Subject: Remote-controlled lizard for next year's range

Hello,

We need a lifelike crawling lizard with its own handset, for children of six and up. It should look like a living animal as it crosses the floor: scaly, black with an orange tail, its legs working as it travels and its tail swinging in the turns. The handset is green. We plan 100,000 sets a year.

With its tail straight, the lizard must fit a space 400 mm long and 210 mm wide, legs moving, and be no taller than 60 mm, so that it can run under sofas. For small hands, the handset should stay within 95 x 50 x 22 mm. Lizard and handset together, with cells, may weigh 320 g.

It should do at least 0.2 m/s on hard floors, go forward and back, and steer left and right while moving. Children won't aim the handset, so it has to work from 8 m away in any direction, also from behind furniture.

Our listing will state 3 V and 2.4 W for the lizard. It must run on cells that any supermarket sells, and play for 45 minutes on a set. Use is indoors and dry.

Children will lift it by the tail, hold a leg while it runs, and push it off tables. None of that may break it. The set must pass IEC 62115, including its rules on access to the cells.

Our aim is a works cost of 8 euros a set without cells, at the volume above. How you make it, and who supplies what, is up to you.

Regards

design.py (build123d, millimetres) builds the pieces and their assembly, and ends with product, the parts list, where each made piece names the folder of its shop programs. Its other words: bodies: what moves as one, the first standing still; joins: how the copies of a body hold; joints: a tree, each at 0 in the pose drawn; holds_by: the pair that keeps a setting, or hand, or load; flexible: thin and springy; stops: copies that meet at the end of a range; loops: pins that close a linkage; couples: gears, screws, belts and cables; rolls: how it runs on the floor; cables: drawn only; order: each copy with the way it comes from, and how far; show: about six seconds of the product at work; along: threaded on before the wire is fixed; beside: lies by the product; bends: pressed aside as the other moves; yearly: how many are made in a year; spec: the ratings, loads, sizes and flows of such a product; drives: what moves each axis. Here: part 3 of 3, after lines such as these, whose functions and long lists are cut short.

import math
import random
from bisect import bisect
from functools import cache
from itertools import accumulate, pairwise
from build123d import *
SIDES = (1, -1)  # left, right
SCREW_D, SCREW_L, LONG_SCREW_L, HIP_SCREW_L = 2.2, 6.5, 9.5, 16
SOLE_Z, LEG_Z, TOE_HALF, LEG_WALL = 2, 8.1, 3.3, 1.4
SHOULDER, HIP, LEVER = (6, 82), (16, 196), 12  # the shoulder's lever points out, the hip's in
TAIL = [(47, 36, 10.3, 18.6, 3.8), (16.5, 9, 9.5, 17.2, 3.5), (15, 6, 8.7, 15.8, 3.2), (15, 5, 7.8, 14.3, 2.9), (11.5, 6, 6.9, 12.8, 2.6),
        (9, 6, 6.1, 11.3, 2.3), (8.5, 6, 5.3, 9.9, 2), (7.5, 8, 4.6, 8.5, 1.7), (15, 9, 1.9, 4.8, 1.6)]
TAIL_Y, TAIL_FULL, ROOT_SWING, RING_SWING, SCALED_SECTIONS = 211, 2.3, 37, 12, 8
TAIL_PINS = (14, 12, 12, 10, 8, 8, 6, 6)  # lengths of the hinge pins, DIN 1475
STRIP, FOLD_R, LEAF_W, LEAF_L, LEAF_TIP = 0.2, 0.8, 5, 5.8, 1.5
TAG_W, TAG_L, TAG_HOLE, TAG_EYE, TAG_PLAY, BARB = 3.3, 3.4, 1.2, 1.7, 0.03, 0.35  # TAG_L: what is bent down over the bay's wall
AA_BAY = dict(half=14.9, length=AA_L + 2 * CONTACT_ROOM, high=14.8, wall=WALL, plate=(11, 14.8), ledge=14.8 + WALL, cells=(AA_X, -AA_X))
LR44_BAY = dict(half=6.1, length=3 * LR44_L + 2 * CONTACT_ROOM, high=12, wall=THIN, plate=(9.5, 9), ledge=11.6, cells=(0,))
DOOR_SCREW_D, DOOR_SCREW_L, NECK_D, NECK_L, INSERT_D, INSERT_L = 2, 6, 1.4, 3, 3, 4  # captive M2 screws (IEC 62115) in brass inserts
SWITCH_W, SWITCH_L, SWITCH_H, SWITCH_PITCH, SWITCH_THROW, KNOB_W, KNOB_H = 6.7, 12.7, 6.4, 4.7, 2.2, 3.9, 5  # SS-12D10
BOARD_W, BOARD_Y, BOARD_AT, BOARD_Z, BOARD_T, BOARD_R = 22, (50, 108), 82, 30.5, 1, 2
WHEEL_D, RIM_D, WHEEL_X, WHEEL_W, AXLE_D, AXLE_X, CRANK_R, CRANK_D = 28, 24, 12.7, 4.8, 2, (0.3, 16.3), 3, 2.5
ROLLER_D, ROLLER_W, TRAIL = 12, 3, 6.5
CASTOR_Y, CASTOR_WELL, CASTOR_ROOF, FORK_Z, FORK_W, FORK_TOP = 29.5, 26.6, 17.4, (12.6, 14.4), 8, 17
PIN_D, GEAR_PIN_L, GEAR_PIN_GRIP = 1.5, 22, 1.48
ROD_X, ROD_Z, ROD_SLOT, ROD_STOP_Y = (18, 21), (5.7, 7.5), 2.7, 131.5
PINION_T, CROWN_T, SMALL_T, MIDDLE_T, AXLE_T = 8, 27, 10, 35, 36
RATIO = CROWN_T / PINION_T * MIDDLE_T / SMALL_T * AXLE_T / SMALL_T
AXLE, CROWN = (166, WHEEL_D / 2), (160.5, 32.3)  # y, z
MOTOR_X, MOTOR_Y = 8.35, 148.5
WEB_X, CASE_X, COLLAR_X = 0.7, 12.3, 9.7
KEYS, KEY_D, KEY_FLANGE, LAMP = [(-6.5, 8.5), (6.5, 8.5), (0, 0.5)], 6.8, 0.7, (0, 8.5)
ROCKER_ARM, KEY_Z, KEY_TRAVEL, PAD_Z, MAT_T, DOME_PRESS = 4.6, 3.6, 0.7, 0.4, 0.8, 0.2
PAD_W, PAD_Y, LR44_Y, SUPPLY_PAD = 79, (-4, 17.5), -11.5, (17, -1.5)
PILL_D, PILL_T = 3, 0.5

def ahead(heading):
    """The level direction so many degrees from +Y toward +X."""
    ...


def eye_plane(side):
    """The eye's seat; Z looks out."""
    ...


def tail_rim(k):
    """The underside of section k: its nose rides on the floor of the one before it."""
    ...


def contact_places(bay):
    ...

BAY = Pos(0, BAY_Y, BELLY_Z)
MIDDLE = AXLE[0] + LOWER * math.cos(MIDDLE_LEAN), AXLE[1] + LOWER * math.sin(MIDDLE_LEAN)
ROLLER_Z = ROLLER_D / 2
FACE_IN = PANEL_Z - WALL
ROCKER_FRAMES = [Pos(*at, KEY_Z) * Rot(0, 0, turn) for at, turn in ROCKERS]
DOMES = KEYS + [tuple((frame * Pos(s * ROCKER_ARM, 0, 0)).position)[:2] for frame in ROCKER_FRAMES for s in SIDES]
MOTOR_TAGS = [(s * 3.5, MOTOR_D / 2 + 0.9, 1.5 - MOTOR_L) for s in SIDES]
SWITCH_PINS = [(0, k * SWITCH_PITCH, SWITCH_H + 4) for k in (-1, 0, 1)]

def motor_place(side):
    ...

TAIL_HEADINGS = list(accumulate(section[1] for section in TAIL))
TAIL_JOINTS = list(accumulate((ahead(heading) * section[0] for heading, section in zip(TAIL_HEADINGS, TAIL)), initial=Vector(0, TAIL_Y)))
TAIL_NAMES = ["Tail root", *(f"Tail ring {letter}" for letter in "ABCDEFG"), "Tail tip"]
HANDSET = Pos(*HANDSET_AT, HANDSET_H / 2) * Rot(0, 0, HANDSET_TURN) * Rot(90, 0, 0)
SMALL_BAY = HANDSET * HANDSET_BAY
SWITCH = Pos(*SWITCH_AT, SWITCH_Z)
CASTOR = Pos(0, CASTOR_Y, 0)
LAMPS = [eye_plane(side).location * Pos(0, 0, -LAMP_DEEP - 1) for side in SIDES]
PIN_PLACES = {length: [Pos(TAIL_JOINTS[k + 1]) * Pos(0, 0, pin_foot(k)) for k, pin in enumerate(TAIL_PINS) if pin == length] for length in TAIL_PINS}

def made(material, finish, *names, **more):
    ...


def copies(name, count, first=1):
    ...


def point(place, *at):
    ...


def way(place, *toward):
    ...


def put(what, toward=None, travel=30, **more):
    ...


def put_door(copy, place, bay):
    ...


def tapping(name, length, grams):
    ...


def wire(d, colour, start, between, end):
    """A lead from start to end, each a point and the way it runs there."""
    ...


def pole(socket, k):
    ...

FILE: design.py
def tag_eye(place, bay):
    """A lead is hooked in the eye of a contact's tag, and soldered there."""
    return point(place, 0, TAG_EYE - TAG_L - FOLD_R - TAG_HOLE / 2 - 0.1, bay["ledge"] + TAG_PLAY + STRIP)


X, Y, Z, DOWN = (1, 0, 0), (0, 1, 0), (0, 0, 1), (0, 0, -1)
BLACK, ORANGE, GREEN, WHITE = "#2b2b30 plastic", "#f7921e plastic", "#66853f plastic", "white plastic"
HANDS = [(1, "left", 1), (2, "right", -1)]
SWING = math.degrees(math.asin(CRANK_R / LEVER))
ROCK = round(math.degrees(KEY_TRAVEL / ROCKER_ARM))
TAIL_BODIES = [name.lower() for name in TAIL_NAMES]
STRAIGHT = {body: section[1] for body, section in zip(TAIL_BODIES, TAIL)}
FACING, BEHIND = way(HANDSET, *Z), way(HANDSET, *DOWN)
MINUS_TAG, PLUS_TAG = ((tag_eye(BAY * place, AA_BAY), (side * 0.8, 0, 0.6)) for place, side in zip(contact_places(AA_BAY), SIDES))
HINGE_PINS = [f"Tail pin {length}-{TAIL_PINS[:k + 1].count(length)}" for k, length in enumerate(TAIL_PINS)]
CONNECTORS = [("Socket-1", "Plug-1"), ("Supply socket-1", "Supply plug-1"), *zip(copies("Lamp socket", 2), copies("Lamp plug", 2))]
MOTOR_RPM, MOTOR_RATED, MOTOR_STALL, GEAR_YIELD = 8000, 0.0006, 0.0025, 0.7  # N m

product = {
    "name": "Remote-controlled crawling lizard",
    "yearly": 100000,
    "pieces": {
        **made("ABS", BLACK, "Belly", "Back", "Head", "Jaw", "Battery door", "Switch clamp", "Front left leg", "Front right leg", "Hind left leg", "Hind right leg"),
        **made("ABS", ORANGE, *TAIL_NAMES[:-1]),
        **made("PVC", ORANGE, "Tail tip"),
        **made("acrylic", ORANGE, "Eye"),
        **made("acetal (POM)", "light grey plastic", "Middle wall", "Left gearbox half", "Right gearbox half"),
        **made("acetal (POM)", WHITE, "Pinion", "Middle gear", "Wheel", "Roller"),
        **made("PA6", "#e8e0c8 plastic", "Crown gear", "Axle gear"),
        **made("PA6", "black plastic", "Left rod", "Right rod", "Castor fork"),
        **made("TPE", "black rubber", "Tyre"),
        **made("cold-heading steel C10C", "nickel", "Axle", "Kingpin"),
        **made("stainless spring steel 301", "nickel", "Cell contact", "Bridge contact", "Handset contact", flexible=True, set=True),
        **made("FR4", "green", "Main board", "Handset board"),
        **made("ABS", GREEN, "Handset front", "Handset back", "Handset door"),
        **made("ABS", "#7fa35a plastic", "Rocker"),
        **made("ABS", "#f5b233 plastic", "Key"),
        **made("silicone", "light grey rubber", "Key mat"),
        "Motor": {"bought": "brushed DC motor 130, 3 V 1.2 W, with knurled shaft and suppressor capacitor", "material": "steel", "finish": "zinc steel", "grams": 16},
        "Motor shaft": {"bought": "brushed DC motor 130, 3 V 1.2 W, with knurled shaft and suppressor capacitor", "material": "steel", "finish": "steel", "grams": 0.9},
        "Switch": {"bought": "slide switch SS-12D10, 125 V 2 A", "material": "steel", "finish": "zinc steel", "grams": 1.3},
        "Switch knob": {"bought": "slide switch SS-12D10, 125 V 2 A", "material": "PA6", "finish": "black plastic", "grams": 0.1},
        "Eye lamp": {"bought": "LED 5", "finish": "#0c0a0a plastic"},  # red, in a smoked lens
        **{name: {"bought": bought, "material": "PA6", "finish": "white plastic", "grams": grams} for name, bought, grams in (
            ("Socket", "JST B4B-PH-K socket, 4 poles 2 A", 0.2), ("Plug", "JST PHR-4 plug, 4 poles 2 A", 0.2),
            ("Supply socket", "JST B2B-EH-A socket, 2 poles 3 A", 0.15), ("Supply plug", "JST EHR-2 plug, 2 poles 3 A", 0.15),
            ("Lamp socket", "JST B2B-ZR socket, 2 poles 1 A", 0.06), ("Lamp plug", "JST ZHR-2 plug, 2 poles 1 A", 0.04))},
        "Carbon pill": {"bought": f"conductive silicone contact pill {PILL_D} x {PILL_T}, 100 ohm", "material": "silicone", "finish": "black rubber"},
        **{name: {"bought": f"centre-grooved pin DIN 1475 {PIN_D} x {length}", "material": "steel", "finish": "nickel"}
           for name, length in (("Roller pin", FORK_W), *((f"Tail pin {length}", length) for length in PIN_PLACES))},
        "AA cell": {"bought": "CELL AA", "material": "steel", "finish": "#c9a23a paint", "grams": 23},
        "Button cell": {"bought": "LR44 alkaline button cell 1.5 V", "material": "steel", "finish": "nickel", "grams": 2},
        "Gear pin": {"bought": f"ISO2338 {PIN_D}x{GEAR_PIN_L}"},
        **{f"{name} screw": {"bought": f"TAPPING {SCREW_D}x{SCREW_L}"} for name in ("Ear", "Board", "Switch", "Head", "Jaw", "Back", "Handset")},
        "Gearbox screw": {"bought": f"TAPPING {SCREW_D}x{LONG_SCREW_L}"},
        "Pivot screw": tapping(f"flanged tapping screw ST{SCREW_D} x {SCREW_L}", SCREW_L, 0.4),
        "Hip screw": tapping(f"countersunk tapping screw ST{SCREW_D} x {HIP_SCREW_L}", HIP_SCREW_L, 0.4),
        "Door screw": {"bought": f"countersunk captive screw M{DOOR_SCREW_D} x {DOOR_SCREW_L}", "material": "steel", "finish": "zinc steel", "grams": 0.15,
                       "threads": [{"male": True, "d": DOOR_SCREW_D, "pitch": 0.4, "from": [0, 0, -NECK_L], "to": [0, 0, -DOOR_SCREW_L]}]},
        "Screw retainer": {"bought": f"nylon retaining washer for M{DOOR_SCREW_D}", "material": "PA6", "finish": "white plastic", "flexible": True},
        "Door insert": {"bought": f"INSERT M{DOOR_SCREW_D}x{INSERT_L}"},
    },
    "bodies": {
        "trunk": ["Belly-1"],  # the handset's fixed pieces count with this body, though nothing joins them to the lizard
        **{f"{hand} {body}": [f"{piece}-{k}" for piece in pieces] for k, hand, _ in HANDS for body, pieces in (
            ("wheel", ("Wheel", "Tyre", "Axle", "Axle gear")), ("middle gear", ("Middle gear",)), ("crown gear", ("Crown gear",)), ("motor", ("Motor shaft", "Pinion")))},
        "castor": ["Castor fork-1", "Kingpin-1"], "roller": ["Roller-1", "Roller pin-1"],
        **{f"{hand} rod": [f"{hand.title()} rod-1"] for _, hand, _ in HANDS},
        **{f"{end.lower()} {hand} leg": [f"{end} {hand} leg-1"] for _, hand, _ in HANDS for end in ("Front", "Hind")},
        **{body: [f"{name}-1", *pin] for body, name, pin in zip(TAIL_BODIES, TAIL_NAMES, [[], *([pin] for pin in HINGE_PINS)])},
        "switch": ["Switch knob-1"],
        **{f"key {k}": [f"Key-{k}"] for k in (1, 2, 3)}, "drive rocker": ["Rocker-1"], "steering rocker": ["Rocker-2"],
    },
    "joins": [
        *([f"{a}-{k}", f"{b}-{k}", "press"] for k in (1, 2) for a, b in (("Pinion", "Motor shaft"), ("Axle gear", "Axle"), ("Wheel", "Axle"))),
        *([f"Tyre-{k}", f"Wheel-{k}", "press"] for k in (1, 2)),  # stretched over the rim's bead
        ["Kingpin-1", "Castor fork-1", "press"], ["Roller pin-1", "Roller-1", "press"], *([pin, "Right gearbox half-1", "press"] for pin in copies("Gear pin", 2)),
        ["Door insert-1", "Belly-1", "press"], ["Door insert-2", "Handset back-1", "press"],  # pressed in hot
        *(["Key mat-1", pill, "overmould"] for pill in copies("Carbon pill", len(DOMES))),
        *([f"Eye-{k}", other, "glue"] for k in (1, 2) for other in ("Head-1", f"Eye lamp-{k}")),
        *([socket, "Main board-1", "solder"] for socket, _ in CONNECTORS),
        *([plug, socket, "press"] for socket, plug in CONNECTORS),  # a friction lock that fingers undo
        *([pin, f"{name}-1", "press"] for pin, name in zip(HINGE_PINS, TAIL_NAMES[1:])),
    ],

    "joints": [
        *(joint for _, hand, side in HANDS for joint in [
            *({"name": f"{hand} {body}", "type": "hinge", "on": "trunk", "moves": f"{hand} {body}", "at": [side * x, *at], "axis": X}
              for body, x, at in (("wheel", COLLAR_X, AXLE), ("middle gear", 5, MIDDLE), ("crown gear", 3, CROWN))),
            {"name": f"{hand} motor", "type": "hinge", "on": "trunk", "moves": f"{hand} motor", "at": [side * MOTOR_X, MOTOR_Y, CROWN[1]], "axis": Y},
            {"name": f"{hand} rod", "type": "slide", "on": "trunk", "moves": f"{hand} rod", "at": [side * sum(ROD_X) / 2, ROD_STOP_Y, sum(ROD_Z) / 2], "axis": Y, "range": [-CRANK_R, CRANK_R]},
            *({"name": f"{hand} {name}", "type": "hinge", "on": "trunk", "moves": f"{end} {hand} leg", "at": [side * x, y, LEG_Z], "axis": Z, "range": [-SWING, SWING]}
              for name, end, (x, y) in (("shoulder", "front", SHOULDER), ("hip", "hind", HIP)))]),
        *({"name": body, "type": "hinge", "on": before, "moves": body, "at": [at.X, at.Y, tail_rim(k)[0][1]], "axis": Z,
           "range": [STRAIGHT[body] - swing, STRAIGHT[body] + swing]}
          for k, (before, body, at) in enumerate(zip(["trunk", *TAIL_BODIES], TAIL_BODIES, TAIL_JOINTS)) for swing in [RING_SWING if k else ROOT_SWING]),
        {"name": "castor", "type": "hinge", "on": "trunk", "moves": "castor", "at": point(CASTOR, 0, 0, CASTOR_ROOF + 3), "axis": Z},
        {"name": "roller", "type": "hinge", "on": "castor", "moves": "roller", "at": point(CASTOR, 0, TRAIL, ROLLER_Z), "axis": X},
        {"name": "switch", "type": "slide", "on": "trunk", "moves": "switch", "at": point(SWITCH, 0, 0, 1), "axis": Y, "range": [-SWITCH_THROW, 0], "holds_by": ["Switch knob-1", "Switch-1"]},
        *({"name": f"key {k}", "type": "slide", "on": "trunk", "moves": f"key {k}", "at": point(HANDSET, *at, FACE_IN), "axis": BEHIND, "range": [0, KEY_TRAVEL]} for k, at in enumerate(KEYS, 1)),
        *({"name": name, "type": "hinge", "on": "trunk", "moves": name, "at": point(HANDSET * frame, 0, 0, 0), "axis": way(HANDSET * frame, *Y), "range": [-ROCK, ROCK]}
          for name, frame in zip(("drive rocker", "steering rocker"), ROCKER_FRAMES)),
    ],
    "stops": [{"joint": body, "at": STRAIGHT[body] + side * swing, "between": [f"{name}-1", f"{before}-1"]}
              for body, name, before in zip(TAIL_BODIES, TAIL_NAMES, ["Belly", *TAIL_NAMES]) for swing in [ROOT_SWING if before == "Belly" else RING_SWING] for side in SIDES],
    "loops": [loop for _, hand, side in HANDS for loop in (
        {"between": [f"{hand} rod", f"{hand} wheel"], "type": "slot", "at": [side * sum(ROD_X) / 2, AXLE[0], AXLE[1] + side * CRANK_R], "axis": X, "along": Z},
        {"between": [f"{hand} rod", f"front {hand} leg"], "type": "slot", "at": [side * (SHOULDER[0] + LEVER), SHOULDER[1], sum(ROD_Z) / 2], "axis": Z, "along": X},
        {"between": [f"{hand} rod", f"hind {hand} leg"], "type": "slot", "at": [side * (HIP[0] - LEVER), HIP[1], sum(ROD_Z) / 2], "axis": Z, "along": X})],
    "couples": [couple for k, hand, side in HANDS for couple in (
        {"follows": f"{hand} middle gear", "drive": f"{hand} wheel", "ratio": -AXLE_T / SMALL_T, "between": [f"Middle gear-{k}", f"Axle gear-{k}"]},
        {"follows": f"{hand} crown gear", "drive": f"{hand} middle gear", "ratio": -MIDDLE_T / SMALL_T, "between": [f"Crown gear-{k}", f"Middle gear-{k}"]},
        {"follows": f"{hand} motor", "drive": f"{hand} crown gear", "ratio": -side * CROWN_T / PINION_T, "between": [f"Pinion-{k}", f"Crown gear-{k}"]})],
    "drives": [{"joint": f"{hand} wheel", "by": [f"Motor-{k}", f"Motor shaft-{k}"], "rated": round(MOTOR_RATED * RATIO * GEAR_YIELD, 3),
                "peak": round(MOTOR_STALL * RATIO * GEAR_YIELD, 3), "speed": round(6 * MOTOR_RPM / RATIO)} for k, hand, _ in HANDS],
    "rolls": {"along": [0, -1, 0], "wheels": [*([f"{hand} wheel", f"Tyre-{k}"] for k, hand, _ in HANDS), ["roller", "Roller-1"]]},
    "bends": [["Key mat-1", presser] for presser in [*copies("Key", 3), *copies("Rocker", 2)]],
    "beside": ["Handset front-1", "Handset back-1"],  # with all that they hold
    # Rail: 3 V from two AA cells, 0.8 A running and 2 A with both motors stalled, through the slide switch (the stop) and a 1.1 A resettable fuse.
    # Each motor: a bridge of four MOSFETs (4 A), by a 26 AWG pair; both pairs end in one plug.
    # Logic rail: 3.3 V, 35 mA, from a step-up converter that works down to 0.9 V, so that starting motors reset nothing. It feeds the controller and the 2.4 GHz radio,
    # whose aerial is a track on the board. Each eye lamp: a pin of the controller, 6 mA, by a 30 AWG pair.
    # Handset: 4.5 V from three LR44 cells, by two 30 AWG leads, regulated to 3.3 V; its radio takes 16 mA in bursts, and it sleeps until a carbon pill closes a key.
    "cables": [
        wire(1, "red", PLUS_TAG, [(-12.5, 94, 24.5), (-14.5, 104, 24), (-15.6, 112, 24), (-20, 119, 24), (-26.5, 127, 24.5)], (point(SWITCH, *SWITCH_PINS[1]), DOWN)),
        wire(1, "red", (point(SWITCH, *SWITCH_PINS[2]), Z), [(-25.5, 134, 27), (-20, 120, 30), (-14, 112, 38), (-6, 107.5, 44)], pole("supply", 0)),
        wire(1, "black", MINUS_TAG, [(12.5, 94, 25.5), (15, 100, 32), (12, 106, 40), (5.5, 106.5, 44)], pole("supply", 1)),
        *(wire(1, colour, (point(motor_place(side), *MOTOR_TAGS[k]), (0, -1, 0.2)), [(side * 6.5 + 3 * k - 1.5, 112, 45.8), (side * 3.5 + 2 * k - 1, 101, 45.6)], pole("motors", k + 1 + side))
          for side in SIDES for k, colour in enumerate(("blue", "yellow"))),
        *(wire(0.7, colour, (point(LAMPS[n - 1], side * (1.25 - 2.5 * k), 0, -3.8), (-side * 0.8, 0.6, 0)),
               [(side * (6.5 + k), 42, 26 + 1.5 * k), (side * (6.5 + k), 53, 33.5), (side * (6.5 + k), 66, 35.2), (side * (4.5 + 1.5 * k), 73, 40.4)], pole(f"{hand} eye", k if side > 0 else 1 - k))
          for n, hand, side in HANDS for k, colour in enumerate(("black", "red")[::side])),
        *(wire(0.7, colour, (tag_eye(SMALL_BAY * place, LR44_BAY), way(HANDSET, side, 0, 0.2)),
               [point(HANDSET, side * x, y, z) for x, y, z in ((18.5, -12.5, 2.8), (24, -16, 0), (29, -10, -3), (33, -3, -5), (27, 2, -6), (20, -1, -5.6))],
               (point(HANDSET, side * SUPPLY_PAD[0], SUPPLY_PAD[1], PAD_Z - BOARD_T), FACING)) for side, place, colour in zip(SIDES, contact_places(LR44_BAY), ("black", "red"))),
    ],
    "order": [
        {"group": "gearbox", "steps": [
            *(step for k, hand, side in HANDS for step in (
                {"group": f"{hand} axle", "steps": [put(f"Axle-{k}"), put(f"Axle gear-{k}", (-side, 0, 0))]},
                {"group": f"{hand} motor", "steps": [put([f"Motor-{k}", f"Motor shaft-{k}"]), put(f"Pinion-{k}", Y)]})),
            put("Right gearbox half-1"), put(copies("Gear pin", 2), X),
            *(put(what, X) for what in ("@right axle", "@right motor", "Crown gear-2", "Middle gear-2", "Middle wall-1",
                                        "Middle gear-1", "Crown gear-1", "@left axle", "@left motor", "Left gearbox half-1")),
            put(copies("Gearbox screw", 3), X),
            *(step for k, hand, side in HANDS for out in [(side, 0, 0)] for step in (
                {"group": f"{hand} wheel", "steps": [put(f"Wheel-{k}"), put(f"Tyre-{k}", out)]}, put(f"@{hand} wheel", out)))]},
        {"group": "head", "steps": [
            put("Head-1"),
            *(step for k, _, side in HANDS for out in [tuple(eye_plane(side).z_dir)] for step in (put(f"Eye-{k}", out, 12), put(f"Eye lamp-{k}", path=[[-9 * v for v in out], [0, 0, -30]]))),
            {"group": "jaw", "steps": [put("Jaw-1"), {"group": "castor", "steps": [put("Castor fork-1"), put("Roller-1", DOWN), put("Roller pin-1", X)]},
                                       put("@castor", DOWN), put("Kingpin-1", Z)]},
            put("@jaw", DOWN), put(copies("Head screw", 2), DOWN, 40)]},
        put("Belly-1"), put([*copies("Cell contact", 2), "Bridge contact-1"], DOWN), put("Door insert-1", DOWN),
        put(["Switch-1", "Switch knob-1"], Z), put("Switch clamp-1", Z), put(copies("Switch screw", 2), Z),
        put("@gearbox", Z, 45), put(copies("Ear screw", 2), Z), put(["Left rod-1", "Right rod-1"], Z, 45),
        put([f"{end} {hand} leg-1" for _, hand, _ in HANDS for end in ("Front", "Hind")], Z, 40), put("Tail root-1", Z), put(copies("Pivot screw", 2), Z),
        {"group": "board", "steps": [put("Main board-1"), put([socket for socket, _ in CONNECTORS], Z)]}, put("@board", Z), put(copies("Board screw", 2), Z),
        put("@head", (0, -1, 0), 45), put(copies("Jaw screw", 2), DOWN), put([plug for _, plug in CONNECTORS], Z),
        put("Back-1", Z, 50), put([*copies("Back screw", 4), *copies("Hip screw", 3)], DOWN),
        *(step for name, heading, pin in zip(TAIL_NAMES[1:], TAIL_HEADINGS, HINGE_PINS) for step in (put(f"{name}-1", tuple(ahead(heading)), 10), put(pin, DOWN, 16))),
        *(put(cell, DOWN) for cell in copies("AA cell", 2)), put("Screw retainer-1", DOWN), put_door("Battery door-1", BAY, AA_BAY), put("Door screw-1", DOWN),
        {"group": "handset back", "steps": [put("Handset back-1"), put(copies("Handset contact", 2), BEHIND), put("Door insert-2", BEHIND)]},
        {"group": "keypad", "steps": [put("Key mat-1"), put(copies("Carbon pill", len(DOMES)), BEHIND, 5)]},
        put("Handset front-1", Z, 50), put([*copies("Key", 3), *copies("Rocker", 2)], BEHIND, 15), put("@keypad", BEHIND, 15), put("Handset board-1", BEHIND, 15),
        put("@handset back", BEHIND, 25), put(copies("Handset screw", 4), BEHIND, 20),
        *(put(cell, BEHIND, 20) for cell in copies("Button cell", 3)), put("Screw retainer-2", BEHIND, 15), put_door("Handset door-1", SMALL_BAY, LR44_BAY), put("Door screw-2", BEHIND, 15),
    ],
    "show": [
        {"move": {"key 3": KEY_TRAVEL}, "seconds": 0.2},
        {"light": True, "seconds": 0.3},
        {"move": {"key 3": 0, "drive rocker": ROCK, **STRAIGHT}, "seconds": 0.7},
        {"move": {"roll": 260}, "seconds": 2, "steady": True},
        {"move": {"roll": 350, "steering rocker": ROCK, **{body: bend + (6 if k else 20) for k, (body, bend) in enumerate(STRAIGHT.items())}}, "seconds": 0.8},
        {"move": {"roll": 440, "steering rocker": -ROCK, **{body: bend - (6 if k else 20) for k, (body, bend) in enumerate(STRAIGHT.items())}}, "seconds": 0.8},
        {"move": {"roll": 264, "drive rocker": -ROCK, "steering rocker": 0, **STRAIGHT}, "seconds": 1.4},
    ],
    "spec": {"grams": 255, "volts": 3, "watts": 2.4},  # an estimate: lizard 220 g, handset 35 g. Volts and watts are the lizard's alone
}
